Subject: Crop survey aircraft, design wanted

Hello,

We advise farms on crop health from near-infrared pictures. We need a small fixed-wing electric survey drone that one agronomist can carry to a field, launch and bring home alone. We expect to need 1,000 a year.

It must fly a programmed pattern by itself for at least 40 minutes at 14 m/s, and stay controllable up to 100 km/h in a descent. Take-off mass must stay under 2.5 kg and span under 2.2 m. It goes to the field in a car, so it must come apart and go together without tools, with no piece longer than 1.2 m.

It carries our 75 g action camera, looking straight down, with room for a second. The body is 59 x 41 x 21 mm. The lens barrel is 22 mm across, stands 9 mm proud and sits 13 mm off centre along the long side. The lens sees 95 degrees across its corners, and nothing may stand in that view.

There is no runway. It takes off from and lands on stubble and stony soil, in sun, dust and dew but not in rain. Where the camera looks out, the underside must take 110 N from a single stone. Whatever protects the lens will get scratched and must be replaceable in the field. The motor and control actuators must be replaceable without cutting the airframe. Manual control is on 2.4 GHz and telemetry on 915 MHz.

The maker builds moulded model aircraft. They have no laminating room, and final assembly is bench work with hand tools.

Regards,
Survey operations

---

## What the field asks of the aircraft

I budget 2,120 g, or 20.8 N. With 0.48 m² of wing and a maximum lift coefficient of 0.9, it stalls at √(2 × 20.8 / (1.225 × 0.48 × 0.9)) = 8.9 m/s. Cruise at 14 m/s therefore has margin.

Three cases set the structure:

- a 6 g gust or pull-up, my own allowance
- full elevon at 100 km/h, where the dynamic pressure is ½ × 1.225 × 27.8² = 473 Pa
- a belly landing with 110 N on one stone

## A wing without a tail

| Choice | Taken | Rejected | Why it loses |
|---|---|---|---|
| Layout | Tailless swept wing, two elevons | Wing with tail on a boom | At a 0.7 m arm and a tail volume of 0.45, the tail needs 0.45 × 0.48 × 0.246 / 0.7 = 0.08 m². That is 16% more surface, plus a boom that meets the stubble |
| Propeller | Folding pusher | Tractor | It takes the nose, where the battery must balance the aircraft and the airspeed probe needs clean air |
| Launch | Elastic cord on a belly hook | Hand throw | An arm alone may not bring 2.1 kg past the stall, and with the motor helping, the 280 mm propeller turns behind the thrower's hand |
| Structure | Cored foam mouldings with carbon tubes | Laminated shells | The maker has no laminating room |

Span is 1,950 mm. The outer leading edge sweeps 21° and the section is reflexed with 2.5° of washout, so the wing trims itself. Two fixed fins give directional stability.

## Keeping the foam light

The foam weighs about 0.15 g/cm³. A solid wing, averaging 17 mm thick, would weigh 0.48 × 0.017 × 150 = 1.2 kg, half the permitted aircraft. The wings are therefore moulded as an upper part and a lower cover, cored to 4 mm skins and 5 mm ribs. The trailing edge is 3.2 mm thick, the least that the beads fill.

## Wings that pull off by hand

The wings part at 195 mm from the centreline. Each is 780 mm long: a 200 mm extension glued to a 580 mm outer panel. Two carbon joiners slide through glass-fibre sleeves. The front one, 12 x 10 mm, carries bending; the rear one, 6 x 4 mm, stops twist.

If the front joiner alone carries 6 g to the centreline, the moment is 62 N × 0.487 m = 30 N m. Its section modulus is 88 mm³, so the stress is 346 MPa. I count on about 600 MPa from such tube. A pull-up to the stall at 100 km/h would reach 473 × 0.48 × 0.9 / 20.8 = 9.8 g and 566 MPa, so the autopilot must hold pull-ups to 6 g; that limit isn't set yet. Where it ends, the 6 x 4 mm panel spar takes about 5.4 N m over 17 mm³, or 317 MPa. The two overlap by 90 mm, and the load crosses through foam. Whether the foam holds must be worked out, and a wing loaded to 6 g, before release.

An elastic ring over two bobbins holds each wing in. The servo lead is plugged by hand first, and its slack lies in a well in the wing root.

## Elevon torque

Each elevon is 499 mm long with a mean chord of 49 mm. With a hinge coefficient of 0.25, it needs 473 × 0.0244 × 0.049 × 0.25 = 0.14 N m at full throw.

The servo gives 0.25 N m rated and 0.4 N m stalled. Its 15 mm arm drives a horn pin 21.6 mm from the hinge. That leaves at least 0.3 N m through the travel, with about 21° up and 23° down for ±30° of servo. At stall the rod carries up to 0.4 / 0.0126 = 32 N.

The hinge is tape on the top skin over a 28° vee. A carbon tube stiffens the elevon in torsion.

## Propeller, motor and cooling

At 9,000 rpm, power coefficients of 0.04 climbing and 0.05 standing still ask 0.30 and 0.38 N m. The 35 mm outrunner gives 0.3 N m rated and 0.4 N m for 15 s, at 36 and 46 A. With a thrust coefficient of 0.1, static thrust is 0.1 × 1.225 × 150² × 0.28⁴ = 17 N.

The shaft runs only 65 mm above the belly, while the blades reach 140 mm. The controller therefore brakes the motor before landing and the blades fold aft.

Whoever releases the aircraft from the taut cord still has the propeller close by. The autopilot must therefore be set, which isn't in the model yet, to keep the motor stopped until its accelerometers and the airspeed probe show that the aircraft has flown off, so the cord alone has to bring it past its 8.9 m/s stall.

A collet clamps the 5 mm shaft. The motor's own bearings carry thrust. An aluminium cross mount passes torque to a plywood bulkhead, at 0.4 / (4 × 0.021) = 4.8 N per screw.

Motor air enters through two screened flank windows, about 600 mm² in all, and leaves by about 900 mm² round the motor.

## The camera's window

Each camera lies lens down behind a 2 mm polycarbonate pane, sunk inside the belly and held by two screws from outside. The pane rests on a ring with a 24 mm bore. With 110 N on a 5 mm contact, the plate formula gives 13.1 × (1.37 ln(12/2.5) + 1) = 41 MPa against a yield near 62 MPa. It bends 0.4 mm of the 1 mm before the lens.

The 42 mm window edge lies about 16 mm below the lens's entrance pupil, if that sits 4 mm behind the lens front. The clear angle is then 2 × atan(21/16) = 105°.

## Pieces and how they are made

At 1,000 aircraft a year, moulds pay for the shaped pieces. Most flat ones are laser-cut and need no tool.

| Pieces | Material | Process and what it asks |
|---|---|---|
| Shells, nose, hatch, wings, elevons, fins, cradle | Foam | Bead moulding; mostly 2° draft |
| Battery stop; servo lids | Foam; PET | Die-cut |
| Trays, bulkhead, hook plate | Plywood | Laser |
| Grille, nose scoop | ASA | Injection; draft, no slides |
| Horns, backing plates, clevises | PA6 | Injection; fine draft on horns and plates |
| Inlet screens; panes | ASA; PC | Laser; milled |
| Pane seats, post anchors | ABS | Laser, then tapped |
| Belly skid | PETG | Vacuum formed |
| Probe socket | Chloroprene rubber | Moulded |
| Pushrods, launch hook | 301 spring wire | Bent, threaded |
| Cross mount | 5052-H32 | Laser, anodised |
| Cone, spinner nut; yoke | 6061-T6 | Turned; milled |
| Collet | 7075-T6 | Turned, slit |
| Power board | FR4 | Etched, placed |

Bought items include the motor, controller, blades, servos, battery, autopilot, radios, sensors, probe, tubes, straps and fasteners.

## Power and leads

One 11.1 V, 7,000 mAh pack feeds a power board through an XT60 plug. Two fused 5 V converters keep the servos off the autopilot's supply. The motor line has no fuse; the controller limits it to 46 A. An arming button blocks throttle and servos, but only pulling the battery plug isolates the pack.

Servo leads run in 12 x 7 mm channels that pass a plug. Two hoses join the nose probe to the airspeed sensor, with a loop that lets the probe pull out forward.

## Assembly and repair

1. The lower shell takes hook, skid, cradle, battery and equipment trays, controller and bulkhead.
2. Sleeves go in, then the upper shell and nose are glued on.
3. The motor enters from aft; radios and autopilot go in from above.
4. Wings are closed over their sleeves, spars, servos and leads; elevons and linkages follow.
5. Joiners, wings, propeller, panes, camera, battery and hatch come last.

The motor leaves the same way. With the yoke turned aside, a key reaches four screws beside the motor. Each servo comes out through a taped lid under the wing, and its old lead draws in the new one.

## Check against the brief

| Target | Verdict |
|---|---|
| Span under 2.2 m | Met: 1,950 mm |
| Pieces under 1.2 m, no tools | Met: the longest is the front joiner, 999 mm |
| Mass under 2.5 kg | To be tested: budget 2,120 g; heavy mouldings could bring it to an estimated 2,390 g, and a second camera to 2,465 g |
| Programmed pattern | To be tested: autopilot, satellite receiver and airspeed sensor are fitted |
| 40 min at 14 m/s | To be tested: at a glide ratio of 8 and 50% drive efficiency the motor draws 20.8 × 14 / (8 × 0.5) = 73 W. With 5 W for the electronics, 80% of 77.7 Wh lasts 48 min, or 42 min at 2,465 g |
| Control at 100 km/h | To be tested: torque suffices; flutter is open, and its speed must be worked out from the measured stiffness and balance of wings and elevons |
| 75 g camera and a second | Met: two bays, 21 mm deep and at the floor 1 mm tighter than the 41 x 59 mm body, which the foam grips |
| 95° view | To be tested: 105° if the pupil lies as assumed |
| 110 N from a stone | To be tested: 41 MPa calculated |
| One-person launch, rough landing | To be tested, with the speed that the cord gives; it isn't chosen yet, and must supply over ½ × 2.12 × 8.9² = 84 J |
| Sun, dust and dew | To be tested: motor and controller are open to the cooling air, and the bare power board needs a protective coating |
| Field and workshop replacement | Met for panes, motor and servos |
| 2.4 GHz and 915 MHz | Met: the control receiver and its whip aerial are specified for 2.4 GHz, the telemetry radio and its fin aerial for 915 MHz |
| 1,000 a year | Met in the choice of processes: moulds for shaped pieces, laser cutting for most flat ones |
| No laminating, hand tools only | Met: the tubes are bought, and pieces are glued, screwed, plugged or pressed together |

Weak spots:

- A 2 mm stone tip brings the pane to about 58 MPa, close to yield. The pane must grow to 3 mm, which cuts that to about 26 MPa.
- Balance is estimated at 7% of mean chord ahead of the neutral point, and I want 6 to 10%. One percent is only 2.5 mm, so every aircraft is balanced before its first flight.
- If the brake fails, the blades can strike the ground. It needs a second way to stop the propeller, or a skid over 75 mm deeper.

design.py (build123d, millimetres) builds the pieces and their assembly, and ends with product, the parts list, where each made piece names the folder of its shop programs. Its other words: bodies: what moves as one, the first standing still; joins: how the copies of a body hold; joints: a tree, each at 0 in the pose drawn; holds_by: the pair that keeps a setting, or hand, or load; stops: copies that meet at the end of a range; loops: pins that close a linkage; cables: drawn only; order: each copy with the way it comes from, and how far; show: about six seconds of the product at work; yearly: how many are made in a year; spec: the ratings, loads, sizes and flows of such a product; drives: what moves each axis; tools: tool points with their payload; balances: it walks, flies, swims or balances. Part 1 of 3:

FILE: design.py
"""Fixed-wing crop survey drone: foam flying wing, two elevons and a folding pusher propeller."""
import math
from bisect import bisect
from functools import cache
from itertools import accumulate

from build123d import *


# ---- Airframe: x along the span (port is +x), y aft, z up
Z0 = 65  # chord plane, thrust line and parting of the shells
DRAFT, FINE_DRAFT = 2, 0.6  # of foam, and of small nylon mouldings
GLUE = 0.1  # bond line
SKIN, RIB = 4, 5

# Fuselage rows: y, half width, height above and depth below the chord plane
NOSE_Y, TAIL_Y = -190, 256
BODY_ROWS = [(NOSE_Y, 68, 56, 51), (-125, 79, 59, 61), (-60, 84, 59, 64), (20, 83, 57, 64), (100, 74, 52, 60),
             (150, 65, 47, 53), (200, 51, 39, 43), (238, 38, 31.5, 34), (TAIL_Y, 30.5, 27, 28.5)]
# The nose's rows end in the rise of their widest line
NOSE_ROWS = [(-300, 4, 3, 3, 10), (-298.5, 10, 8, 8, 10), (-294, 19, 15, 16, 10), (-285, 28, 23, 24, 9), (-271, 39, 31, 33, 8), (-252, 49, 39, 41, 6),
             (-231, 57, 46, 46, 4), (-210, 63, 51, 49, 2), (*BODY_ROWS[0], 0)]
CROWN_FULL, BELLY_FULL = 2.2, 2.6  # 2 would be an ellipse

# Reflexed aerofoil, 10.5% thick: shape coefficients at nose, middle and tail
UPPER_FOIL, LOWER_FOIL = (0.175, 0.195, 0.075), (0.11, 0.088, 0.10)
TRAILING_EDGE = 3.2  # the thinnest wall that beads fill
ROOT_X, PANEL_X, TIP_X, HALF_SPAN = 195, 395, 925, 975
# Wing rows: x, leading edge, trailing edge, thickening into the fuselage
STUB_ROWS = [(36, -150, 197, 1.35), (60, -146, 199, 1.35), (76, -134, 200, 1.3), (88, -118, 201, 1.17), (100, -105, 203, 1.08), (120, -92, 205, 1.02),
             (150, -81, 209, 1), (ROOT_X, -65, 214, 1)]
ROOT_BLEND = 18  # radius between the fuselage's back and the wing's upper skin
EXTENSION_ROWS = [STUB_ROWS[-1], (215, -61, 217, 1), (240, -60, 218, 1), (280, -65, 216, 1), (320, -71, 213, 1), (355, -71, 212, 1), (PANEL_X, -63, 216, 1)]
LEAD_SWEEP, TRAIL_SWEEP = 21, 9
WASHOUT = 2.5
TIP_ROWS = [(943, 149, 303, 1), (958, 162, 304, 1), (969, 184, 303, 1), (HALF_SPAN, 216, 298, 1)]
HINGE_CHORD = 0.775

ELEVON_X, ELEVON_END_GAP, HINGE_GAP = (418, 921), 2, 0.6
BEVEL, BEVEL_LAND = 28, 1.5  # vee under the hinge
TAPE_FORE, TAPE_AFT, TAPE_T = 24, 16, 0.2
STIFFENER_D, STIFFENER_BORE, STIFFENER_X, STIFFENER_AFT = 4, 3, (432, 860), 12.5  # torsion tube under the elevon

# Fin in y, z: each point at the edge, then where the flat side begins
FIN_X, FIN_T, FIN_EDGE = 177, 8, 2.6
FIN_CREST = [((24, 83), (42, 83)), ((90, 113), (97, 107)), ((150, 133), (153, 126)), ((215, 145), (212, 138)), ((293, 150), (258, 142))]
FIN_HEEL = [((285, 44), (250, 50)), ((274, 33), (243, 44)), ((130, 56), (130, 60))]
FIN_SLOT_Y, FIN_STEP_Y, FIN_FLOORS = 130, 66, (76, 71.5)  # key

# Spars: y, joiner diameter and bore, sleeve diameter, end of the sleeve
MAIN_SPAR, REAR_SPAR = (40, 12, 10, 13, 500), (110, 6, 4, 7, 450)
JOINER_PLAY, JOINER_FLOAT = 0.2, 0.5
PANEL_SPAR_D, PANEL_SPAR_BORE, PANEL_SPAR = 6, 4, ((410, 88), (880, 205))
COVER_Y, PANEL_COVER, COVER_END = (-46, 160), (0.07, 0.72), 890  # under the extension; shares of the panel's chord
COVER_GAP = 0.45
STUB_TAIL = [(65, COVER_Y[1]), (ROOT_X + 5, COVER_Y[1]), (ROOT_X + 5, 220), (49, 220)]  # the upper shell has the whole trailing edge
EXTENSION_RIBS, PANEL_RIBS, STUB_CELL_X = (219, 305, 391), (399, 456, 501, 559, 667, 775, 885), (86, 168, 188)
# The servo lead's channel is moulded into the main spar's web: walls, roof and floor run unbroken from the servo to the wing's root, and on into the fuselage
LEAD_Y, LEAD_WAY = 56, (12, 7)  # every channel and slot has this section, which passes a plug
PLUG_W, PLUG_H, PLUG_L, PLUG_IN, PLUG_GRIP = 8, 3, 14, 7, 0.06  # three-pin servo plug, 2.54 mm pitch
SOCKET = (11, 6, 17)
# The wing's leads are joined by hand before it is pushed home, and stowed with their slack in a well in its root
WELL, WELL_FUNNEL, WELL_Z, STOWED_AT = (62, 31), 20, (Z0 - 5.5, Z0 + LEAD_WAY[1]), (222, 72)
POST_Y, POST_PITCH, POST_D, POST_L, RING_CORD = 13, 28, 3, 14, 2.5
BOBBIN_D, BOBBIN_BORE, BOBBIN_L, BOBBIN_FLANGE = 6, 3.2, 7, (10, 1)  # each post clamps a smooth bobbin, which carries the ring, to its anchor
ANCHOR = (18, 14, 6)  # a block under the skin, tapped for a post

# Bays
WALL, COLLAR, CEILING_Z = 5, 11, 93
SPIGOT_L, SPIGOT_WALL, NOSE_ROOM_Y, NOSE_STOP_Y = 8, 5.5, -234, -262
NOSE_ROOM = [(NOSE_ROOM_Y, 50, 42, 35), (-212, 55, 43.5, 39), (NOSE_Y, 57, 44.5, 40), (NOSE_Y + SPIGOT_L + 2, 57.5, 45, 40.5)]
NOSE_POCKET = [(NOSE_STOP_Y, 38, 23, 25.5), (NOSE_ROOM_Y + 1, 48, 24, 33.5)]
PLY = 3
BATTERY_FLOOR, CRADLE_FLOOR, TRAY_FLOOR = 41, 17, 22
FORMERS = [(-186, -172, BATTERY_FLOOR), (-162, -98, 28), (-82, -58, BATTERY_FLOOR), (-60, 0, CRADLE_FLOOR), (-2, 16, BATTERY_FLOOR),
           (44, 64, TRAY_FLOOR + 2), (90, 110, TRAY_FLOOR + 2)]  # ribs across the belly: from, to, top
BATTERY = (45, 140, 40)
STOP_T, STOP_H, STOP_CORNER = 4, 36, 4  # a thicker stop moves the balance point aft, 0.2 for each millimetre
BATTERY_Y = NOSE_STOP_Y + STOP_T + BATTERY[1] / 2
BATTERY_TRAY = [(24, -238), (42, -178), (42, -73)]  # half outline
BATTERY_END = BATTERY_Y + BATTERY[1] / 2
TRAY_WINDOW, TRAY_WINDOW_Y, STRAP_SLOT = (26, 28), (-217, -180, -143), 3.4
STRAP_Y, STRAP_W, STRAP_T = -129, 20, 1.5  # in the hatch opening
SADDLE_Y, SADDLE_Z, SADDLE_CHEEK, SADDLE_PLAY, SADDLE_LEAD_IN = -146, 68, 8, 1, (8, 4)  # its mouth, and the foot of its cheeks
TAIL_STRAP_W, TAIL_STRAP_FOOT = 20, 32
CAMERA, LENS_D, LENS_L, LENS_OFF = (41, 59, 21), 22, 9, -13  # action camera, lens down
CAMERA_X, CAMERA_Y = -24, -26
CAMERA_BAYS = (CAMERA_X, -CAMERA_X)
CRADLE, CRADLE_BASE, CAMERA_GRIP = (98, 72, 25), 4, 1
FINGER_W, FINGER_L, FINGER_DEPTH = 28, 16, 14  # a notch before and behind each camera
CAMERA_STRAP_W, CAMERA_STRAP_T, CAMERA_STRAP_LEG = 16, 1, 22
# Each window is a polycarbonate pane, screwed from outside to a ring that is bonded in under the cradle
LENS_WAY_D, SEAT_D, SEAT_T, SKID_WINDOW_D = 24, 40, 6, 42  # clear for a lens of 105 degrees across its corners
PANE_D, PANE_T, PANE_SCREW, PANE_SCREWS = 39, 2, (2, 6), [(0, -15.5), (0, 15.5)]
PANE_SEAT_Z = CRADLE_FLOOR - SEAT_T
STACK_Y, STACK_PITCH, SPACER_H, STANDOFF_H = 77, (60, 42), 5, 40
TRAY, AVIONICS_TRAY = (84, 72), (76, 56)  # the upper one lifts out through the hatch
BOARD, BOARD_T, BOARD_CORNER, BOARD_HOLE, WIRE_HOLE = (72, 56), 1.6, 3, 3.2, 3.75
BOARD_Z = TRAY_FLOOR + PLY + SPACER_H
DECK_Z = BOARD_Z + BOARD_T + STANDOFF_H
BOARD_PADS = {"battery +": (19, -21), "battery -": (7, -21), "controller +": (19, 21), "controller -": (7, 21)}
BOARD_PLUGS = {"autopilot": (-31.5, -7), "servos": (-31.5, 9)}
AUTOPILOT, AUTOPILOT_Y, PAD, PAD_PITCH = (50, 82, 16), 83, (12, 12, 3), (34, 40)
AUTOPILOT_Z = DECK_Z + PLY + PAD[2]
PORT_X, PORT_Y, PORT = 14, (-33, -21, -9, 3), (9, 4, 4)  # two rows of signal sockets
RAIL_X = (-15, -5, 5, 15)  # starboard servo, throttle, 5 V supply, port servo; the rail faces forward, under the hatch
BUTTON_Y, BUTTON_Z, BUTTON_D, BUTTON_L, BUZZER_AT = -100, 44, 12, 10, (32, STACK_Y)
ESC, ESC_AT, ESC_PAD = (28, 68, 12), (-61, -28), (20, 58, 3)  # beside the cameras, away from the compass
BULLET_D, BULLET_IN, BULLET_L, BULLET_PITCH = 3.5, 7, 9, 7  # 3.5 mm bullet connectors
XT60, XT60_IN, XT60_PITCH, XT60_AT = (8, 16, 16), 7, 7.2, (57, -6)
AIRSPEED, AIRSPEED_AT, AIRSPEED_BARBS = (15, 20, 10), (-34, -88), (6, 5, 6)  # under the hatch; its barbs' pitch, length and height
HOOK_Y, HOOK_PLATE, HOOK_SEAT_Z, HOOK_WELL = -130, (36, 50, 6), 20, 12
HOOK_D, HOOK_R, HOOK_LEG, HOOK_Z, HOOK_H, HOOK_THREAD = 4, 6, 15, 2.2, 23.5, 16.5
M4_WASHER, M4_AF = (9, 4.3, 0.8), 7
SKID_Y, SKID_Z, SKID_T = (-95, 130), 13, 0.7
M2_CLEAR, M3_CLEAR, M4_CLEAR = 2.4, 3.4, 4.5

# Hatch
SEAM_Z, HATCH_EDGE, HATCH_FRONT, HATCH_CORNER_Y, HATCH_REAR, HATCH_GAP = 106, 3.5, -150, -124, 146, 0.4
HATCH_Z = SEAM_Z - HATCH_EDGE
OPENING = [(34, -141), (52, -96), (53, 10), (36, 126)]  # half outline
LIP_H, LIP_W, HATCH_WALL, HOLLOW_END = 4, 5, 6, 98
MAGNETS, MAGNET_D, MAGNET_H = [(-49, -125), (49, -125), (0, 136)], 6, 3
WEDGE, WEDGE_DEPTH, WEDGE_SLOT = [(17, -78), (35, -66), (11, -29)], 3.5, 4
GRILLE, GRILLE_T, GRILLE_AT = (40, 19), 1.5, (0, 109, 110.5)
GRILLE_SLOT, GRILLE_PITCH = (2.2, 11.2), 4.3
PULL, PULL_STEM, PULL_HEAD = (6, 10, 11), 2.4, 2  # the hatch is lifted by a headed tab on the grille
BAND_X, BAND_Y = 54, 136

# Fittings on the nose and the wing roots
SCOOP, SCOOP_FRONT_H, SCOOP_WALL, SCOOP_AT = (22, 42, 17), 13, 1.5, (-6, -267, 93)
BED_END = SCOOP_AT[1] + SCOOP[1] / 2 + GLUE
PROBE_D, PROBE_L, PROBE_TIP = 4, 83, (-21.5, -318, 96)
# The probe's foot plugs into a rubber socket in the nose, and pulls out forward with both hoses on its barbs
FOOT_D, FOOT_L, FOOT_GRIP, BARB_D, BARB_L, BARB_PITCH, STATIC_AT = 8, 12, 0.4, 2.2, 6, 3.8, 14
PROBE_SOCKET_D, PROBE_SOCKET_L, HOSE_D, HOSE_SLOT = 11, 13, 3.5, 4.6
HOSE_LOOP_X, HOSE_LOOP_Y, HOSE_LOOP_Z = (-50, -38), (-146, -122), (52, 86)  # a service loop beside the battery, which pays out 80 mm
GPS, GPS_AT, GPS_BOARD_T, GPS_PLUG_AFT = (38, 38, 9), (135, -49, 73), 5, 15.8
RECEIVER, RECEIVER_BAY, RECEIVER_AT = (15, 44, 6), (15, 58), (122, 54.5, 77)  # its plug lies behind it in the same bay
RADIO, RADIO_AT, RADIO_PLUG_AT, SMA_L = (54, 22, 7), (-131, 60, 76), (15, -2), 11
WHIP_AT, WHIP_L, WHIP_BASE = (123, 7, 69), 183, (5, 26)
FIN_AERIAL, FIN_AERIAL_AT, FIN_AERIAL_LEAN = (0.8, 5, 48), (216, 113), 23

# Propeller drive, along y
BULKHEAD_Y, BULKHEAD_T, BULKHEAD, BULKHEAD_BORE, BULKHEAD_VENT = 233, 4, (68, 56), 32, (45, 18)
BLIND_NUT_D, BLIND_NUT_FLANGE = 4.2, (10, 0.8)  # its barrel is as long as the plywood is thick, so the screws clamp metal on metal
MOUNT_T, MOUNT_R, MOUNT_ARM, MOUNT_HUB = 2.5, 21, 7.5, 24
MOTOR_HOLES = (19, 25)  # four M3 of a 35 mm outrunner
MOTOR_D, MOTOR_L, MOTOR_BASE, SHAFT_D, SHAFT_L = 35, 36, 7, 5, 13
MOTOR_Y = BULKHEAD_Y + BULKHEAD_T + MOUNT_T
# Rounded squares before and behind the bulkhead: from, to, side, corner. The rear one passes the key, the cross mount and the cooling air
MOTOR_ROOMS = [(216, BULKHEAD_Y + 1, 47, 13), (BULKHEAD_Y + BULKHEAD_T - 1, TAIL_Y + 2, 46, 17)]
# The motor draws air through a screened window in each flank, close under the wing's trailing edge and clear of the ground
INLET_Y, INLET_L, INLET_SILL = 183, 32, 44
SCREEN, SCREEN_Z, SCREEN_SINK, SCREEN_LEDGE = (40, 24, 1.5), 51, 9, 4
SCREEN_SLOT, SCREEN_PITCH, SCREEN_SLOTS = (2, 17), 3.6, 9
PHASE_R = 20
COLLET_Y = MOTOR_Y + MOTOR_L + 2
COLLET_D, COLLET_LAND, COLLET_TAPER, COLLET_BORE_L, COLLET_L = 10.4, 1.5, 10, 13.5, 29
SHANK_D, SHANK_END, RELIEF_D, RELIEF_L, THREAD_D, SLIT_W, SLIT_L = 7.95, 17.5, 4.6, 2.5, 6, 0.6, 12
JAW_D = SHAFT_D - 0.02  # the jaws close on the motor's shaft
CONE_D, CONE_AT, CONE_L, CONE_THROAT = 16, 2.5, 8, 8.2
CONE_TAPER_L = COLLET_LAND + (COLLET_D - CONE_THROAT) / (COLLET_D - SHANK_D) * (COLLET_TAPER - COLLET_LAND) - CONE_AT
YOKE_L, YOKE_W, YOKE_T, YOKE_WAIST, YOKE_BORE, FORK_L = 70, 14, 8, 9, 8, 15
PIVOT_X, PIVOT_D, ROOT_W, FORK_W, FORK_TOOL = 30, 3.03, 8, 8.2, 3  # folding blade root: 8 mm wide, M3 pivot
FORK_FLOOR, FORK_RELIEF = PIVOT_X - ROOT_W / 2 - 0.2, 1
SPINNER_D, SPINNER_L, SPINNER_LAND, SPINNER_TAP, SPINNER_DRILL, TOMMY_D, TOMMY_Z = 20, 25, 6, 12, 16, 3, 15
BLADE_PITCH = 178
BLADE_ROWS = [(11, 7.6, 5.6), (22, 15, 4.4), (40, 23, 3.2), (65, 24, 2.4), (88, 19, 1.8), (103, 12, 1.3), (110, 4, 0.8)]  # from the pivot, chord, thickness
YOKE_TILT, BLADE_FOLD = 12, 55
FOLD_RANGE = (-BLADE_FOLD - 2.9, 92.8 - BLADE_FOLD)  # the root's play lets it pass open and folded by about 3 degrees

# Elevon linkage: a four-bar whose pins all lie parallel to the hinge
SERVO_AT, SERVO, SERVO_END, SERVO_GAP, SERVO_LUG = (540, 80, Z0 + 6.5), (30, 13, 30), 6, 4, (40, 2, 8)
ARM_R, ARM_T, ARM_SLOT = 15, 2, (22, 6)
ROD_D, ROD_R, ROD_LEG, ROD_OUT, ROD_THREAD, PIN_HOLE = 2, 3, 5, 3.6, 11, 2.1
KEEPER_T, KEEPER_H, KEEPER_CLIP, KEEPER_JAW, KEEPER_THROAT, KEEPER_PLAY, KEEPER_SWING = 1.6, 4.2, (7, 10.5), 1.2, 1.4, 0.2, 19.5
CLEVIS_L, CLEVIS_W, CLEVIS_T, CLEVIS_FORK, CLEVIS_GAP, CLEVIS_GRIP = 22, 6, 4, 11, 2.3, 7
HORN_AFT, HORN_SINK, HORN_SLOPE, HORN_HOLE = 14, 2.2, 6.3, (-11, 22)
HORN_T, HORN_BLADE, HORN_FLANGE, FLANGE_AFT = 2, (-7, 13), (26, 1.6, 15), 3
HORN_SCREWS, HORN_SCREW, HORN_CLEAR, HORN_PILOT = [(7, 4.5), (7, -4.5)], (2.2, 9.5), 2.4, 1.8
# The backing plate lies under the elevon, across its stiffener; its bosses reach up to the horn's flange
BACKING_X, BACKING_T, BACKING_DEPTH, BACKING_SLOPE, BOSS_D = (-5, 16), 1.6, 8.95, 10.8, 4.4
SERVO_WINDOW, SERVO_WINDOW_AT, LID, LID_SINK = (43, 40), (-9, -15.5), (55, 52, 0.5), 1.1
LID_CORNER = 5
SERVO_THROW, ELEVON_THROW = 30, 23  # the linkage gives at least 20 each way


# ---- Skins
def between(rows, at):
    """The row at that station, on curves that pass through the given rows and never overshoot them."""
    rates = [[(v - u) / (b[0] - a[0]) for u, v in zip(a, b)] for a, b in zip(rows, rows[1:])]
    slopes = [rates[0], *([2 * p * q / (p + q) if p * q > 0 else 0 for p, q in zip(a, b)] for a, b in zip(rates, rates[1:])), rates[-1]]
    k = min(max(bisect([r[0] for r in rows], at) - 1, 0), len(rows) - 2)
    h = rows[k + 1][0] - rows[k][0]
    t = (at - rows[k][0]) / h
    return [(1 + 2 * t) * (1 - t) ** 2 * a + t * (1 - t) ** 2 * h * p + t * t * (3 - 2 * t) * b + t * t * (t - 1) * h * q
            for a, b, p, q in zip(rows[k], rows[k + 1], slopes[k], slopes[k + 1])]


def steps(start, end, count):
    return [start + (end - start) * k / count for k in range(count + 1)]


def evenly(rows, count):
    """The rows at even steps along the outline that their first two columns draw."""
    run = [0, *accumulate(math.dist(a[:2], b[:2]) for a, b in zip(rows, rows[1:]))]
    return [between([(s, *row) for s, row in zip(run, rows)], s)[1:] for s in steps(0, run[-1], count)]


def body_section(y, half, height, depth, side=0, wall=0):
    """Outline across the fuselage: above (1), below (-1) or all round (0), set in by wall."""
    edges = []
    for high, full in [(height - wall, CROWN_FULL)] * (side >= 0) + [(wall - depth, BELLY_FULL)] * (side <= 0):
        turns = steps(0, math.pi, 12)
        reach = [(abs(math.cos(t)) ** full + abs(math.sin(t)) ** full) ** (-1 / full) for t in turns]
        points = [Vector((half - wall) * r * math.cos(t), y, Z0 + high * r * math.sin(t)) for t, r in zip(turns, reach)]
        lean = -abs(high) * math.tan(math.radians(DRAFT))
        edges.append(Edge.make_spline(points, [Vector(lean, 0, high), Vector(lean, 0, -high)], parameters=turns, scale=False))
    return Wire(edges + [Edge.make_line(points[-1], points[0])] * abs(side))


@cache
def body(side, wall=0, start=NOSE_Y, end=TAIL_Y):
    return Solid.make_loft([body_section(*between(BODY_ROWS, y), side, wall) for y in steps(start, end, max(round((end - start) / 35), 3))])


def crown(x, y):
    """Height of the fuselage's back."""
    _, half, height, _ = between(BODY_ROWS, y)
    return Z0 + height * (1 - abs(x / half) ** CROWN_FULL) ** (1 / CROWN_FULL)


def flank(y, z):
    """Half width of the fuselage's belly."""
    _, half, _, depth = between(BODY_ROWS, y)
    return half * (1 - ((Z0 - z) / depth) ** BELLY_FULL) ** (1 / BELLY_FULL)


def foil(p, side):
    """Height of the upper (1) or lower (-1) skin at the share p of the chord, in chords."""
    a, b, c = UPPER_FOIL if side > 0 else LOWER_FOIL
    return side * math.sqrt(p) * (1 - p) * (a * (1 - p) ** 2 + 2 * b * p * (1 - p) + c * p * p)


def panel_row(x):
    _, lead, trail, _ = EXTENSION_ROWS[-1]
    return x, lead + (x - PANEL_X) * math.tan(math.radians(LEAD_SWEEP)), trail + (x - PANEL_X) * math.tan(math.radians(TRAIL_SWEEP)), 1


def chord(x):
    return panel_row(x)[2] - panel_row(x)[1]


def hinge_y(x):
    return panel_row(x)[1] + HINGE_CHORD * chord(x)


def chord_z(x, y):
    """Height of the chord surface: the panel is washed out about its hinge line, which stays level."""
    x = min(max(x, PANEL_X), TIP_X)
    twist = (x - PANEL_X) / (TIP_X - PANEL_X) * chord(TIP_X) / chord(x) * math.tan(math.radians(WASHOUT))
    return Z0 + (chord(PANEL_X) - chord(x)) * foil(HINGE_CHORD, 1) + (y - hinge_y(x)) * twist


def skin_point(row, p, side):
    x, lead, trail, thick = row
    y = lead + p * (trail - lead)
    return Vector(x, y, chord_z(x, y) + (trail - lead) * thick * foil(p, side) + side * p * TRAILING_EDGE / 2)


def wing_row(x):
    return panel_row(x) if x >= PANEL_X else between(EXTENSION_ROWS if x >= ROOT_X else STUB_ROWS, x)


def at_chord(x, p):
    return skin_point(wing_row(x), p, 1).Y


def wing_z(x, y, side=1):
    row = wing_row(x)
    return skin_point(row, (y - row[1]) / (row[2] - row[1]), side).Z


def wing_section(row):
    spots = steps(0, 1, 12)
    upper, lower = (Edge.make_spline([skin_point(row, t * t, side) for t in spots], parameters=spots) for side in (1, -1))
    return Wire([upper, lower, Edge.make_line(upper @ 1, lower @ 1)])


@cache
def stub_skin():
    return Solid.make_loft([wing_section(between(STUB_ROWS, x)) for x in steps(STUB_ROWS[0][0], ROOT_X, 13)])


@cache
def nose_skin():
    return Solid.make_loft([Pos(0, 0, rise) * body_section(*row) for *row, rise in evenly(NOSE_ROWS, 12)])


@cache
def extension_skin():
    return Solid.make_loft([wing_section(between(EXTENSION_ROWS, x)) for x in steps(ROOT_X, PANEL_X, 8)])


@cache
def panel_skin():
    return Solid.make_loft([wing_section(panel_row(x)) for x in (PANEL_X, TIP_X)], ruled=True)


@cache
def tip_skin():
    return Solid.make_loft([wing_section(row) for row in (panel_row(TIP_X), *TIP_ROWS)])


# ---- Places
def other_side(place, square_to):
    """The starboard place of a piece that is symmetric across its own axis "x", "y" or "z"."""
    plane, flip = Plane(place), lambda v: Vector(-v.X, v.Y, v.Z)
    return Plane(flip(plane.origin), flip(plane.x_dir) * (-1 if square_to == "x" else 1), flip(plane.z_dir) * (-1 if square_to == "z" else 1)).location


def pair(place, square_to):
    return [place, other_side(place, square_to)]


def touching(surface, u, v):
    """The plane that touches a surface at that point, its x along u."""
    along, across = (Vector(surface(u + a, v + b)) - Vector(surface(u - a, v - b)) for a, b in ((0.5, 0), (0, 0.5)))
    return Plane(surface(u, v), along, along.cross(across))


def on_crown(x):
    """A plane on the fuselage's back under the hatch ring, its z outward."""
    return touching(lambda a, b: (a, b, crown(a, b)), x, BAND_Y)


def under_wing(place):
    x, y, _ = place.position
    return Vector(x, y, wing_z(x, y, -1))


HINGE_SWEEP = math.atan(hinge_y(PANEL_X + 1) - hinge_y(PANEL_X))
HINGE_WAY, HINGE_AFT = Vector(math.cos(HINGE_SWEEP), math.sin(HINGE_SWEEP), 0), Vector(-math.sin(HINGE_SWEEP), math.cos(HINGE_SWEEP), 0)
HINGE_ROOT = Vector(PANEL_X, hinge_y(PANEL_X), wing_z(PANEL_X, hinge_y(PANEL_X)) + TAPE_T / 2)
SERVO_PLACE = Plane(SERVO_AT, HINGE_AFT, HINGE_WAY).location  # x aft, y up, z along the hinge
HINGE_PLACE = Plane(HINGE_ROOT + HINGE_WAY * (Vector(SERVO_AT) - HINGE_ROOT).dot(HINGE_WAY), HINGE_AFT, HINGE_WAY).location
HORN_SEAT = Pos(HORN_AFT, -HORN_SINK) * Rot(0, 0, -HORN_SLOPE)
ARM_PIN = (SERVO_PLACE * Pos(0, ARM_R)).position
ROD_SPAN = (HINGE_PLACE * HORN_SEAT * Pos(HORN_HOLE)).position - ARM_PIN
ROD_END = ROD_SPAN.length - CLEVIS_L + CLEVIS_GRIP
ROD_KINK = ROD_END - ROD_THREAD - 4
HORN_OUT = ROD_OUT + ROD_KINK * math.tan(HINGE_SWEEP)  # the rod lies along the airflow
ROD_PLACE = Plane(ARM_PIN, ROD_SPAN, HINGE_WAY).location
CLEVIS_PLACE = ROD_PLACE * Pos(ROD_SPAN.length, 0, HORN_OUT)
HORN_PLACE = HINGE_PLACE * Pos(0, 0, HORN_OUT) * HORN_SEAT
THRUST = Plane((0, 0, Z0), (1, 0, 0), (0, 1, 0)).location  # z aft along the shaft, y down
ROTOR = THRUST * Rot(0, 0, YOKE_TILT)
YOKE_Y = COLLET_Y + CONE_AT + CONE_L
PIVOTS = [ROTOR * Rot(0, 0, a) * Pos(PIVOT_X, 0, YOKE_Y + YOKE_T / 2) for a in (0, 180)]
MOUNT_HOLES = [(MOUNT_R * math.cos(a), MOUNT_R * math.sin(a)) for a in map(math.radians, range(45, 360, 90))]
BASE_HOLES = [(x / MOUNT_R * MOTOR_HOLES[k % 2] / 2, y / MOUNT_R * MOTOR_HOLES[k % 2] / 2) for k, (x, y) in enumerate(MOUNT_HOLES)]
STACK = [(i * STACK_PITCH[0] / 2, STACK_Y + j * STACK_PITCH[1] / 2) for i in (-1, 1) for j in (-1, 1)]
RING_Z = wing_z(ROOT_X - POST_PITCH / 2, POST_Y) + RING_CORD / 2
WING_ANCHORS = [Pos(s * (ROOT_X + k * POST_PITCH / 2), POST_Y, RING_Z - RING_CORD / 2 - SKIN) for k in (-1, 1) for s in (1, -1)]
BAND_ANCHORS = [on_crown(x).offset(-SKIN).location for x in (BAND_X, -BAND_X)]
BUTTON_PLACE = touching(lambda z, y: (-flank(y, z), y, z), BUTTON_Z, BUTTON_Y).location
SCREEN_LAND = touching(lambda y, z: (flank(y, z), y, z), INLET_Y, SCREEN_Z).offset(-SCREEN_SINK)  # x aft, y up the wall, z outward
WINDOW_PLACE = Plane((SERVO_PLACE * Pos(SERVO_WINDOW_AT[0], 0, SERVO_WINDOW_AT[1])).position, HINGE_AFT, (0, 0, 1)).offset(-SERVO_AT[2]).location
LID_PLACE = touching(lambda a, b: under_wing(WINDOW_PLACE * Pos(a, b)), 0, 0).offset(LID_SINK - GLUE - LID[2]).location
STIFFENER_A, STIFFENER_B = (under_wing(Pos(x, hinge_y(x) + STIFFENER_AFT / math.cos(HINGE_SWEEP))) + (0, 0, STIFFENER_D / 2 + GLUE) for x in STIFFENER_X)
STIFFENER_PLACE = Plane(STIFFENER_A, (STIFFENER_B - STIFFENER_A).cross(Vector(0, 0, -1)), STIFFENER_B - STIFFENER_A).location
PORTS = [(x, y) for x in (PORT_X, -PORT_X) for y in PORT_Y]
SPARE_PORT = (0, PORT_Y[-1])  # for the trigger lead that comes with a second camera
GPS_PLUG = Pos(0, GPS_PLUG_AFT, GPS_BOARD_T - PORT[2])
RADIO_PLUG = Pos(*RADIO_PLUG_AT, PORT[2]) * Rot(180, 0, 0)
RECEIVER_PLUG = Plane((0, RECEIVER[1] / 2 - PLUG_IN, RECEIVER[2] / 2), (1, 0, 0), (0, 1, 0)).location
RECEIVER_PLACE = Pos(RECEIVER_AT) * Pos(0, (RECEIVER[1] - RECEIVER_BAY[1]) / 2)
GPS_SLOT = (GPS_AT[0], GPS_AT[1] + (GPS[1] + LEAD_WAY[1]) / 2 - 0.5)
RECEIVER_SLOT = (RECEIVER_AT[0], RECEIVER_AT[1] + (RECEIVER_BAY[1] - LEAD_WAY[1]) / 2 - 0.5)
RADIO_SLOT = (RADIO_AT[0] + RADIO_PLUG_AT[0], RADIO_AT[1] + RADIO_PLUG_AT[1])
BACKING_FACE = Plane((HORN_SCREWS[0][0], -BACKING_DEPTH, 0), (0, 0, 1), Vector(0, 1, 0).rotate(Axis.Z, BACKING_SLOPE))  # in the horn's frame
BULLETS = [Pos(k * BULLET_PITCH, -ESC[1] / 2, ESC[2] / 2) * Rot(90, 0, 0) for k in (-1, 0, 1)]
LENS_Y = CAMERA_Y + LENS_OFF
ON_Z = (Align.CENTER, Align.CENTER, Align.MIN)
UNDER_Z = (Align.CENTER, Align.CENTER, Align.MAX)


# ---- Cutters
def both_sides(half):
    return [*half, *[(-x, y) for x, y in reversed(half)]]


def outline(points, corner=0, grow=0):
    with BuildSketch() as sketch:
        Polygon(*points, align=None)
        if corner:
            fillet(sketch.vertices(), corner)
        if grow:
            offset(amount=grow)
    return sketch.face()


def oblong(x, y, width, length, corner=1):
    with BuildSketch() as sketch:
        with Locations((x, y)):
            RectangleRounded(width, length, corner)
    return sketch.face()


def pocket(face, floor, mouth, draft=DRAFT):
    """A prism of that outline at the floor, which widens toward the mouth."""
    grown = face.outer_wire().offset_2d(abs(mouth - floor) * math.tan(math.radians(draft)), kind=Kind.INTERSECTION)
    return Solid.make_loft([Pos(0, 0, floor) * face.outer_wire(), Pos(0, 0, mouth) * grown], ruled=True)


def rod(a, b, diameter):
    way = Vector(b) - Vector(a)
    return Solid.make_cylinder(diameter / 2, way.length, Plane(a, z_dir=way))


def sleeve_grooves(start):
    return [rod((start, y, Z0), (end + GLUE, y, Z0), d + 2 * GLUE) for y, _, _, d, end in (MAIN_SPAR, REAR_SPAR)]


def panel_spar_groove():
    a, b = (Vector(*p, Z0) for p in PANEL_SPAR)
    return rod(a - (b - a).normalized(), b + (b - a).normalized(), PANEL_SPAR_D + 2 * GLUE)


def channel(start, end):
    """A groove for leads, above the chord plane; the cover or the lower shell is its floor."""
    a, b = Vector(start), Vector(end)
    return pocket(Plane((a + b) / 2, b - a, (0, 0, 1)) * oblong(0, 0, (b - a).length, LEAD_WAY[0]), Z0 + LEAD_WAY[1], Z0 - 1)


def lead_well(side):
    """Its outer end narrows to the channel, and its floor rises to it, so that a plug slides in."""
    front, end = LEAD_Y - LEAD_WAY[0] / 2, ROOT_X + WELL[0]
    throat = end + WELL_FUNNEL + 2
    plan = outline([(ROOT_X - 2, front), (throat, front), (throat, front + LEAD_WAY[0] - 1), (end, front + WELL[1]), (ROOT_X - 2, front + WELL[1])], 1)
    ramp = Plane((end, 0, WELL_Z[0]), (0, 1, 0), (WELL_Z[0] - Z0, 0, WELL_FUNNEL))
    well = pocket(plan, WELL_Z[side > 0], Z0 - side)
    return well if side > 0 else well.split(ramp, Keep.TOP)


def cell(x0, x1, front, back, side):
    """A cored cell between two ribs, from the chord plane to the skin. front and back are a y, or give one for each x."""
    lean, sections = math.tan(math.radians(DRAFT)), []
    stations = steps(x0, x1, 1 if x0 > PANEL_X else 2)
    for x, inward in zip(stations, steps(1, -1, len(stations) - 1)):
        y0, y1 = (edge(x) if callable(edge) else edge for edge in (front, back))
        depths = [(y, side * (wing_z(x, y, side) - Z0) - SKIN) for y in steps(y0 + 0.5, y1 - 0.5, 5)]
        roof = [Vector(x + inward * lean * (deep + 1), y, Z0 + side * deep) for y, deep in depths]
        corners = [roof[-1], Vector(x, y1, Z0 - side), Vector(x, y0, Z0 - side), roof[0]]
        sections.append(Wire([Edge.make_spline(roof, parameters=steps(0, 1, 5)), *(Edge.make_line(a, b) for a, b in zip(corners, corners[1:]))]))
    return Solid.make_loft(sections, ruled=len(sections) == 2)


def bays(ribs):
    return [(a + RIB / 2, b - RIB / 2) for a, b in zip(ribs, ribs[1:])]


MAIN_WEB = (MAIN_SPAR[0] - MAIN_SPAR[3] / 2 - 3, LEAD_Y + LEAD_WAY[0] / 2 + SKIN)  # it takes in the lead's channel
REAR_WEB = (REAR_SPAR[0] - REAR_SPAR[3] / 2 - 3, REAR_SPAR[0] + REAR_SPAR[3] / 2 + 3)


def stub_cells(side):
    inner, fin, outer = STUB_CELL_X
    cells = [cell(inner + 6, fin if side > 0 else outer, lambda x: at_chord(x, 0.07), MAIN_WEB[0], side), cell(inner, fin - 2, MAIN_WEB[1], REAR_WEB[0], side),
             cell(inner - 8, fin - 2, REAR_WEB[1], COVER_Y[1] - RIB, side)]
    cells += [c.mirror(Plane.YZ) for c in cells]
    if side > 0:  # floors stay under the pockets of the radios
        floors = [unit_pocket((w + 2 * SKIN, l + 2 * SKIN), (x, y, z - SKIN)) for (w, l, *_), (x, y, z) in
                  ((GPS, GPS_AT), (RECEIVER_BAY, RECEIVER_AT), (LEAD_WAY, (*GPS_SLOT, GPS_AT[2] + 1)), ((RADIO[0] + 2 * SMA_L, RADIO[1]), RADIO_AT),
                   ((3, 40), (WHIP_AT[0], WHIP_AT[1] + 17, RECEIVER_AT[2])), ((WHIP_BASE[0] + 1,) * 2, (*WHIP_AT[:2], Z0)))]
        cells = [c.cut(*floors) for c in cells]
    return cells


def extension_cells(side):
    spans = [(COVER_Y[0] + RIB, MAIN_WEB[0]), (MAIN_WEB[1], REAR_WEB[0]), (REAR_WEB[1], COVER_Y[1] - RIB)]
    return [cell(*bay, *span, side) for bay in bays(EXTENSION_RIBS) for span in spans]


def panel_cells(side):
    (x0, y0), (x1, y1) = PANEL_SPAR
    front, back = (lambda x: at_chord(x, PANEL_COVER[0]) + RIB), (lambda x: at_chord(x, PANEL_COVER[1]) - RIB)
    before, behind = (lambda x, s=s: y0 + (x - x0) * (y1 - y0) / (x1 - x0) + s * (PANEL_SPAR_D / 2 + 3) for s in (-1, 1))
    root, (servo, *outer) = bays((PANEL_RIBS[0], PANEL_RIBS[2]))[0], bays(PANEL_RIBS[2:])
    cells = [cell(*root, front, MAIN_WEB[0], side), cell(*root, MAIN_WEB[1], before, side), cell(*servo, front, MAIN_SPAR[0] + 3, side),
             cell(*servo, SERVO_AT[1] + 15, before, side), cell(PANEL_RIBS[1], servo[1], behind, back, side)]
    if side < 0:  # a solid frame stays round the servo's window
        frame = WINDOW_PLACE * pocket(oblong(0, 0, LID[0] + 2 * SKIN, LID[1] + 2 * SKIN, LID_CORNER), Z0 + 2, Z0 - 20, 1)
        cells[2:4] = [c.cut(frame) for c in cells[2:4]]
    return cells + [cell(*bay, *span, side) for bay in outer for span in ((front, before), (behind, back))]


def bobbin_holes(anchors):
    return [place * rod((0, 0, -1), (0, 0, BOBBIN_L), BOBBIN_D + 2 * GLUE) for place in anchors]


def anchor_pockets(places):
    """Each anchor's room, open downward."""
    room = Pos(0, 0, GLUE) * Box(ANCHOR[0] + 0.6, ANCHOR[1] + 0.6, ANCHOR[2] + 0.4, align=UNDER_Z, mode=Mode.PRIVATE)
    return [Solid.extrude(face, (0, 0, Z0 - 1 - face.center().Z if place.position.Z < CEILING_Z - 5 else -15))
            for place in places for face in (place * room).faces() if face.normal_at().Z > 0.01]


def spigot(grow=0):
    """The nose's tapered spigot, and with grow its seat in the shells."""
    return Solid.make_loft([body_section(y, *BODY_ROWS[0][1:], 0, SPIGOT_WALL + (y - NOSE_Y) * math.tan(math.radians(DRAFT)) - grow)
                            for y in (NOSE_Y - 2, NOSE_Y + SPIGOT_L + grow)], ruled=True)


def bay(side):
    """The room inside a shell, which narrows to a collar behind the nose."""
    collar = [body_section(*between(BODY_ROWS, y), side, COLLAR) for y in (NOSE_Y + SPIGOT_L - 2, NOSE_Y + SPIGOT_L + 8)]
    return body(side, WALL, NOSE_Y + SPIGOT_L + 6, MOTOR_ROOMS[0][0] + 4).fuse(Solid.make_loft(collar, ruled=True))


def battery_saddle():
    """Under the foredeck: a tunnel with a flared mouth, which holds the pack down and sideways."""
    half, top = BATTERY[0] / 2 + SADDLE_PLAY, BATTERY_Z + BATTERY[2] + SADDLE_PLAY
    with BuildPart() as part:
        add(pocket(oblong(0, (NOSE_Y + SADDLE_Y) / 2, 2 * (half + SADDLE_CHEEK), SADDLE_Y - NOSE_Y, 2), SADDLE_Z, CEILING_Z + 1))
        for y, flare in ((NOSE_Y - 2, 0), (SADDLE_Y + 2 - SADDLE_LEAD_IN[0], 0), (SADDLE_Y + 2, SADDLE_LEAD_IN[1])):
            with BuildSketch(Plane.XZ.offset(-y)):
                foot = half + flare + (top - BATTERY_Z) * math.tan(math.radians(DRAFT))
                Polygon(*both_sides([(foot, BATTERY_Z), (half + flare, top + flare)]), align=None)
        loft(ruled=True, mode=Mode.SUBTRACT)
    return part.part


def inlet_plan(length, inward):
    """An oblong along the port flank, which reaches so far to each side of the skin."""
    x, y, _ = SCREEN_LAND.origin + SCREEN_LAND.z_dir * SCREEN_SINK
    return Plane((x, y, 0), SCREEN_LAND.x_dir, (0, 0, 1)) * oblong(0, 0, length, 2 * inward, 3)


def inlet():
    """The port window: a notch in the lower shell's rim, which the wing roofs."""
    return pocket(inlet_plan(INLET_L, SCREEN_SINK + WALL), INLET_SILL, Z0 + 1)


def screen_brow():
    """Inside the upper shell; it shuts the screen in from above."""
    return pocket(inlet_plan(SCREEN[0] + 2, SCREEN_SINK + 1), Z0 - 1, CEILING_Z + 1)


def screen_land():
    """Inside the port window: a flat face for the screen, and a ledge on which it stands."""
    foot, top = -SCREEN[1] / 2 - GLUE, SCREEN[1]
    with BuildPart() as part:
        with BuildSketch(Plane(SCREEN_LAND.origin, SCREEN_LAND.z_dir, -SCREEN_LAND.x_dir)):
            Polygon((0, top), (0, foot), (-SCREEN_LEDGE, foot), (-SCREEN_LEDGE, -top), (2 * SCREEN_SINK, -top), (2 * SCREEN_SINK, top), align=None)
        extrude(amount=SCREEN[0] / 2 + 1, both=True)
    return part.part


def finger_ways():
    """In the cradle's frame; they run on through the formers before and behind it."""
    return [pocket(oblong(x, 0, FINGER_W, CAMERA[1] + 2 * FINGER_L, 2), CRADLE[2] - FINGER_DEPTH, CRADLE[2] + 1) for x in CAMERA_BAYS]


def bulkhead_outline(grow=0):
    with BuildSketch() as sketch:
        SlotOverall(BULKHEAD[0] + 2 * grow, BULKHEAD[1] + 2 * grow)
    return sketch.face()


@cache
def shared_rooms():
    """What both shells are hollowed for: sleeves, nose spigot, bulkhead and motor."""
    motor_rooms = [Solid.extrude(THRUST * Pos(0, 0, start) * oblong(0, 0, side, side, corner), (0, end - start, 0)) for start, end, side, corner in MOTOR_ROOMS]
    slot = Solid.extrude(THRUST * Pos(0, 0, BULKHEAD_Y - GLUE) * bulkhead_outline(GLUE), (0, BULKHEAD_T + 2 * GLUE, 0))
    grooves = [rod((-ROOT_X - 2, y, Z0), (ROOT_X + 2, y, Z0), d + 2 * GLUE) for y, _, _, d, _ in (MAIN_SPAR, REAR_SPAR)]
    return [spigot(2 * GLUE), *motor_rooms, slot, *grooves]


@cache
def fin_keyways():
    with BuildPart() as keyway:
        front = FIN_CREST[0][0][0] - 0.5
        for start, floor in ((front, FIN_FLOORS[0]), (FIN_STEP_Y - GLUE, FIN_FLOORS[1]), (FIN_SLOT_Y - GLUE, Z0 - 25)):
            with BuildSketch(Plane.XY.offset(floor)):
                with Locations((FIN_X, start)):
                    if start == front:
                        RectangleRounded(FIN_T + 2 * GLUE, 220, FIN_T / 2, align=(Align.CENTER, Align.MIN))
                    else:
                        Rectangle(FIN_T + 2 * GLUE, 180, align=(Align.CENTER, Align.MIN))
            extrude(amount=60)
    return with_mirror(keyway.part)


def hatch_outline(gap=0):
    """A round front, and sides that follow the fuselage's back at the height of the seam."""
    rows = [between(BODY_ROWS, y) for y in steps(HATCH_CORNER_Y + gap, HATCH_REAR - gap, 6)]
    side = [(half * (1 - ((SEAM_Z - Z0) / height) ** CROWN_FULL) ** (1 / CROWN_FULL) - gap, y) for y, half, height, _ in rows]
    other = [(-x, y) for x, y in side]
    with BuildSketch() as sketch:
        with BuildLine():
            ThreePointArc(other[0], (0, HATCH_FRONT + gap), side[0])
            Spline(*side)
            Line(side[-1], other[-1])
            Spline(*other)
        make_face()
    return sketch.face()


def hatch_block(gap):
    return Solid.extrude(Pos(0, 0, HATCH_Z) * hatch_outline(gap), (0, 0, 30))


def lower_stub_block(gap=0):
    """The lower shell's share of a wing stub."""
    with BuildPart() as part:
        with BuildSketch(Plane.XY.offset(Z0)):
            Rectangle(2 * ROOT_X + 2, 2 * TAIL_Y)
            add(outline(STUB_TAIL, 1, gap), mode=Mode.SUBTRACT)
        extrude(amount=-30)
    return part.part


def with_mirror(shape):
    return [shape, shape.mirror(Plane.YZ)]


def magnet_holes(z):
    return [rod((x, y, z), (x, y, z + MAGNET_H + GLUE), MAGNET_D + GLUE) for x, y in MAGNETS]


def unit_pocket(size, at):
    """A drafted pocket for a unit, with the same corner radius from floor to mouth."""
    rims = [(up, 0.4 + 2 * up * math.tan(math.radians(DRAFT))) for up in (0, 25)]
    return Solid.make_loft([Pos(0, 0, at[2] + up) * oblong(*at[:2], size[0] + play, size[1] + play).outer_wire() for up, play in rims], ruled=True)


def elevon_block(x0, x1, gap):
    """All that lies aft of the hinge between two stations."""
    return Solid.extrude(Pos(0, 0, Z0 - 30) * outline([(x0, hinge_y(x0) + gap), (x1, hinge_y(x1) + gap), (x1, 400), (x0, 400)]), (0, 0, 60))


# ---- Foam mouldings. Each is its outer form less its rooms; faces that butt or key are left square, as bead foam strips from them
@cache
def upper_outer():
    with BuildPart() as part:
        add([body(1), *with_mirror(stub_skin().cut(lower_stub_block()))])
        inboard = part.edges().filter_by_position(Axis.X, -STUB_CELL_X[0], STUB_CELL_X[0]).filter_by_position(Axis.Z, Z0 + SKIN, SEAM_Z)
        fillet(inboard.sort_by(SortBy.LENGTH)[-2:], ROOT_BLEND)  # where each wing meets the back
        add(hatch_block(0), mode=Mode.SUBTRACT)
        add(pocket(outline(both_sides(OPENING), 12), CEILING_Z, HATCH_Z + 1), mode=Mode.SUBTRACT)
        add(magnet_holes(HATCH_Z - MAGNET_H), mode=Mode.SUBTRACT)
        add([*fin_keyways(), *bobbin_holes(WING_ANCHORS[:2])], mode=Mode.SUBTRACT)
        add([unit_pocket(GPS, GPS_AT), unit_pocket(RECEIVER_BAY, RECEIVER_AT), unit_pocket(RADIO, RADIO_AT)], mode=Mode.SUBTRACT)
        add(unit_pocket((SMA_L + 2, 9), (RADIO_AT[0] - (RADIO[0] + SMA_L) / 2 + 1, *RADIO_AT[1:])), mode=Mode.SUBTRACT)
        add(unit_pocket((3, 22), (WHIP_AT[0], WHIP_AT[1] + 11, RECEIVER_AT[2] + 1)), mode=Mode.SUBTRACT)  # the whip's coax
        add(rod(WHIP_AT, Vector(WHIP_AT) + (0, 0, WHIP_BASE[1]), WHIP_BASE[0] + GLUE), mode=Mode.SUBTRACT)
        add([pocket(oblong(*slot, *LEAD_WAY, 2), Z0 + 2, Z0 + 25, 1) for slot in (GPS_SLOT, RECEIVER_SLOT, RADIO_SLOT)], mode=Mode.SUBTRACT)
    return part.part


@cache
def upper_rooms():
    room = bay(1).split(Plane.XY.offset(CEILING_Z), Keep.BOTTOM).cut(battery_saddle(), *with_mirror(screen_brow()))
    inner = STUB_CELL_X[0] + 12
    ways = [*with_mirror(channel((55, LEAD_Y), (ROOT_X + 3, LEAD_Y))), channel((55, GPS_SLOT[1]), (inner, GPS_SLOT[1])),
            channel((inner + 4, LEAD_Y + 1), RECEIVER_SLOT)]
    return [room, *shared_rooms(), *stub_cells(1), *ways, *anchor_pockets(WING_ANCHORS[:2] + BAND_ANCHORS)]


def make_upper_shell():
    with BuildPart() as part:
        add(upper_outer())
        add(upper_rooms(), mode=Mode.SUBTRACT)
        add(bobbin_holes(BAND_ANCHORS), mode=Mode.SUBTRACT)
    return part.part


@cache
def lower_outer():
    with BuildPart() as part:
        add([body(-1), *with_mirror(stub_skin() & lower_stub_block(2 * GLUE))])
        add(fin_keyways(), mode=Mode.SUBTRACT)
        add(pocket(oblong(0, HOOK_Y, HOOK_PLATE[0] + 0.6, HOOK_PLATE[1] + 0.6, 4.3), HOOK_SEAT_Z, -2), mode=Mode.SUBTRACT)
        add(rod((0, HOOK_Y, HOOK_SEAT_Z - 1), (0, HOOK_Y, HOOK_SEAT_Z + 10), HOOK_WELL), mode=Mode.SUBTRACT)
        with Locations(*[(x, LENS_Y, 0) for x in CAMERA_BAYS]):  # a flared window for each camera, which leads the pane's seat into its bore
            Cone(SKID_WINDOW_D / 2, SEAT_D / 2 + GLUE, PANE_SEAT_Z, align=ON_Z, mode=Mode.SUBTRACT)
            with Locations((0, 0, PANE_SEAT_Z)):
                Cylinder(SEAT_D / 2 + GLUE, SEAT_T, align=ON_Z, mode=Mode.SUBTRACT)
    return part.part


@cache
def lower_rooms():
    with BuildPart() as room:
        add(bay(-1))
        with BuildSketch(Plane.YZ):
            for start, end, top in FORMERS:
                foot = top * math.tan(math.radians(DRAFT))
                Polygon((start - foot, 0), (end + foot, 0), (end, top), (start, top), align=None)
        extrude(amount=100, both=True, mode=Mode.SUBTRACT)
        add(pocket(oblong(ESC_AT[0] - 10, ESC_AT[1], ESC_PAD[0] + 24, ESC[1]), BATTERY_FLOOR, 0), mode=Mode.SUBTRACT)  # the controller's ledge
        add(with_mirror(screen_land()), mode=Mode.SUBTRACT)
    seats = [pocket(oblong(0, CAMERA_Y, CRADLE[0] + 2 * (CAMERA_STRAP_T + GLUE), CRADLE[1] + 2 * GLUE, 4), CRADLE_FLOOR, BATTERY_FLOOR + 2),
             pocket(oblong(0, STACK_Y, TRAY[0] + 0.6, TRAY[1] + 0.6, 4), TRAY_FLOOR, BATTERY_FLOOR),
             *[Pos(0, CAMERA_Y, CRADLE_FLOOR) * way for way in finger_ways()]]
    wells = [pocket(oblong(x, y, 8, 8, 3), TRAY_FLOOR - 3, TRAY_FLOOR + 1) for x, y in STACK]
    return [room.part, *shared_rooms(), *stub_cells(-1), *seats, *wells, *with_mirror(inlet())]


def make_lower_shell():
    with BuildPart() as part:
        add(lower_outer())
        add(lower_rooms(), mode=Mode.SUBTRACT)
        with Locations(BUTTON_PLACE):
            Cylinder(BUTTON_D / 2 + GLUE, 2 * BUTTON_L, mode=Mode.SUBTRACT)
    return part.part

@cache
def nose_outer():
    x, y, z = SCOOP_AT
    with BuildPart() as part:
        add([nose_skin(), spigot()])
        with BuildSketch(Plane.XZ.offset(-BED_END)):  # bed of the scoop, and beside it the probe's groove, which passes its foot
            with Locations((PROBE_TIP[0], z)):
                Rectangle(x + SCOOP[0] / 2 + GLUE - PROBE_TIP[0], 40, align=(Align.MIN, Align.MIN))
            with Locations((PROBE_TIP[0], PROBE_TIP[2] + 15)):
                SlotCenterToCenter(30, FOOT_D + 1, rotation=90)
        extrude(amount=70, mode=Mode.SUBTRACT)
        with BuildSketch(Plane.XZ.offset(-NOSE_ROOM_Y - 1)):  # air duct
            with Locations((x + 1, z + 6)):
                RectangleRounded(14, 9, 3)
        extrude(amount=20, mode=Mode.SUBTRACT)
        with BuildSketch(Plane.XZ.offset(-BED_END - 12)):  # notch behind the scoop
            with Locations((x - 5, z + 17)):
                RectangleRounded(4, 30, 1.5, align=(Align.CENTER, Align.MIN))
        extrude(amount=14, mode=Mode.SUBTRACT)
    return part.part


@cache
def nose_rooms():
    x, _, z = PROBE_TIP
    socket_bore = rod((x, BED_END, z), (x, NOSE_ROOM_Y + 1, z), PROBE_SOCKET_D + 2 * GLUE)  # wider than the groove, whose end stops the socket
    return [*[Solid.make_loft([body_section(*row) for row in rows], ruled=True) for rows in (NOSE_ROOM, NOSE_POCKET)], socket_bore]


def make_nose():
    with BuildPart() as part:
        add(nose_outer())
        add(nose_rooms(), mode=Mode.SUBTRACT)
    return part.part


@cache
def hatch_outer():
    floor = [Vector(x, y, crown(x, y) - deep) for (x, y), deep in zip(WEDGE, (WEDGE_DEPTH, WEDGE_DEPTH, -0.3))]
    wedge = Solid.extrude(Face(Wire.make_polygon(floor)), (0, 0, 12))
    a, b = Vector(WEDGE[0]), Vector(WEDGE[1])
    mouth = Plane((a + b) / 2 + (0, 0, HATCH_Z + 1), b - a, (0, 0, 1)) * oblong(-0.5, WEDGE_SLOT / 2 - 0.3, (b - a).length + 1.5, WEDGE_SLOT, 1.5)
    vents = [wedge, Solid.extrude(mouth, (0, 0, 30))]
    with BuildPart() as part:
        add(body(1))
        add(hatch_block(HATCH_GAP), mode=Mode.INTERSECT)
        add(pocket(outline(both_sides(OPENING), 12, -HATCH_GAP), HATCH_Z - LIP_H, HATCH_Z + 0.5))  # lip
        add(vents + [v.mirror(Plane.YZ) for v in vents], mode=Mode.SUBTRACT)
        add(unit_pocket(GRILLE, GRILLE_AT), mode=Mode.SUBTRACT)
    return part.part


@cache
def hatch_rooms():
    hollow = pocket(outline(both_sides([*OPENING[:3], (41, HOLLOW_END)]), 12, -LIP_W - 1), HATCH_Z + 25, HATCH_Z - LIP_H - 1)
    outlet = pocket(oblong(*GRILLE_AT[:2], GRILLE[0] - 7, GRILLE[1] - 6, 2), GRILLE_AT[2], HATCH_Z - LIP_H - 1)
    return [hollow & body(1, HATCH_WALL, HATCH_FRONT, HATCH_REAR), outlet, *magnet_holes(HATCH_Z - GLUE)]


def make_hatch():
    with BuildPart() as part:
        add(hatch_outer())
        add(hatch_rooms(), mode=Mode.SUBTRACT)
    return part.part


def cover_outline(grow=0):
    return outline([(ROOT_X - 5, COVER_Y[0]), (PANEL_X + 5, COVER_Y[0]), (PANEL_X + 5, COVER_Y[1]), (ROOT_X - 5, COVER_Y[1])], 1, grow)


@cache
def extension_outer():
    with BuildPart() as part:
        add(extension_skin())
        add(bobbin_holes(WING_ANCHORS[2:3]), mode=Mode.SUBTRACT)
    return part.part


@cache
def extension_rooms():
    return [pocket(cover_outline(), Z0, Z0 - 20, 1), *sleeve_grooves(ROOT_X - 2), *extension_cells(1), lead_well(1),
            channel((ROOT_X + WELL[0], LEAD_Y), (PANEL_X + 3, LEAD_Y)), *anchor_pockets(WING_ANCHORS[2:3])]


@cache
def make_port_extension():
    with BuildPart() as part:
        add(extension_outer())
        add(extension_rooms(), mode=Mode.SUBTRACT)
    return part.part


@cache
def extension_cover_outer():
    with BuildPart() as part:
        add(extension_skin())
        add(pocket(cover_outline(-COVER_GAP), Z0 - 20, Z0, 1), mode=Mode.INTERSECT)
    return part.part


def extension_cover_rooms():
    return [*sleeve_grooves(ROOT_X - 2), *extension_cells(-1), lead_well(-1)]


@cache
def make_port_extension_cover():
    with BuildPart() as part:
        add(extension_cover_outer())
        add(extension_cover_rooms(), mode=Mode.SUBTRACT)
    return part.part


def panel_cover_outline(grow=0):
    corners = [(PANEL_X - 5, PANEL_COVER[0]), (COVER_END, PANEL_COVER[0]), (COVER_END, PANEL_COVER[1]), (PANEL_X - 5, PANEL_COVER[1])]
    return outline([(x, panel_row(x)[1] + p * chord(x)) for x, p in corners], 3, grow)


@cache
def panel_outer():
    with BuildPart() as part:
        add([panel_skin(), tip_skin()])
        add(elevon_block(*ELEVON_X, -HINGE_GAP), mode=Mode.SUBTRACT)
        with Locations(SERVO_PLACE):
            Box(ARM_SLOT[0], 20, ARM_SLOT[1], align=(Align.CENTER, Align.MIN, Align.CENTER), mode=Mode.SUBTRACT)
    return part.part


@cache
def panel_rooms():
    length, thick, high = SERVO
    middle = SERVO_END - length / 2
    with BuildPart() as servo_pocket:
        with Locations(SERVO_PLACE):
            with Locations((middle, -1, -SERVO_GAP - high / 2)):
                Box(length + 2 * GLUE, thick + 2, high + 2 * GLUE)
            with Locations((middle, -1, -SERVO_GAP - SERVO_LUG[2])):
                Box(SERVO_LUG[0] + 1, thick + 2, SERVO_LUG[1] + 1)
            with Locations((0, -1, -0.5)):
                Box(ARM_SLOT[0] + 1, thick + 2, 2 * SERVO_GAP + 1)
    return [pocket(panel_cover_outline(), Z0, Z0 - 20, 1), *sleeve_grooves(PANEL_X - 2), panel_spar_groove(), *panel_cells(1),
            channel((PANEL_X - 3, LEAD_Y), (SERVO_AT[0] - 22, LEAD_Y)), servo_pocket.part]


@cache
def make_port_panel():
    with BuildPart() as part:
        add(panel_outer())
        add(panel_rooms(), mode=Mode.SUBTRACT)
    return part.part


@cache
def panel_cover_outer():
    with BuildPart() as part:
        add(panel_skin())
        add(pocket(panel_cover_outline(-COVER_GAP), Z0 - 20, Z0, 1), mode=Mode.INTERSECT)
        add(Solid.extrude(LID_PLACE * Pos(0, 0, LID[2] + GLUE) * oblong(0, 0, LID[0] + 0.8, LID[1] + 0.8, LID_CORNER), (0, 0, -5)), mode=Mode.SUBTRACT)
    return part.part


def panel_cover_rooms():
    return [*sleeve_grooves(PANEL_X - 2), panel_spar_groove(), *panel_cells(-1), WINDOW_PLACE * pocket(oblong(0, 0, *SERVO_WINDOW, 2), Z0 - 11, Z0 + 1, 1)]


@cache
def make_port_panel_cover():
    with BuildPart() as part:
        add(panel_cover_outer())
        add(panel_cover_rooms(), mode=Mode.SUBTRACT)
    return part.part


@cache
def make_port_elevon():
    with BuildPart() as part:
        add(panel_skin())
        add(elevon_block(ELEVON_X[0] + ELEVON_END_GAP, ELEVON_X[1] - ELEVON_END_GAP, HINGE_GAP), mode=Mode.INTERSECT)
        with BuildSketch(Plane(HINGE_PLACE)):
            Polygon((-2, -BEVEL_LAND + 2.6 / math.tan(math.radians(BEVEL))), (-2, -20), (HINGE_GAP + (20 - BEVEL_LAND) * math.tan(math.radians(BEVEL)), -20), align=None)
        extrude(amount=HALF_SPAN / 2, both=True, mode=Mode.SUBTRACT)
        with BuildSketch(Plane(STIFFENER_PLACE).offset(-1)):
            with Locations((0, -STIFFENER_D)):
                SlotCenterToCenter(2 * STIFFENER_D, STIFFENER_D + 2 * GLUE, rotation=90)
        extrude(amount=(STIFFENER_B - STIFFENER_A).length + 2, mode=Mode.SUBTRACT)
        with Locations(HORN_PLACE):
            with Locations((FLANGE_AFT, 0, 0)):
                Box(HORN_FLANGE[0] + 0.4, 5, HORN_FLANGE[2] + 0.4, align=(Align.CENTER, Align.MIN, Align.CENTER), mode=Mode.SUBTRACT)
        add([HORN_PLACE * rod((x, 1, z), (x, -2 * BACKING_DEPTH, z), BOSS_D + 4 * GLUE) for x, z in HORN_SCREWS], mode=Mode.SUBTRACT)
    return part.part


def mirrored(port_piece):
    with BuildPart() as part:
        mirror(port_piece, about=Plane.YZ)
    return part.part


def make_starboard_extension():
    return mirrored(make_port_extension())


def make_starboard_extension_cover():
    return mirrored(make_port_extension_cover())


def make_starboard_panel():
    return mirrored(make_port_panel())


def make_starboard_panel_cover():
    return mirrored(make_port_panel_cover())


def make_starboard_elevon():
    return mirrored(make_port_elevon())
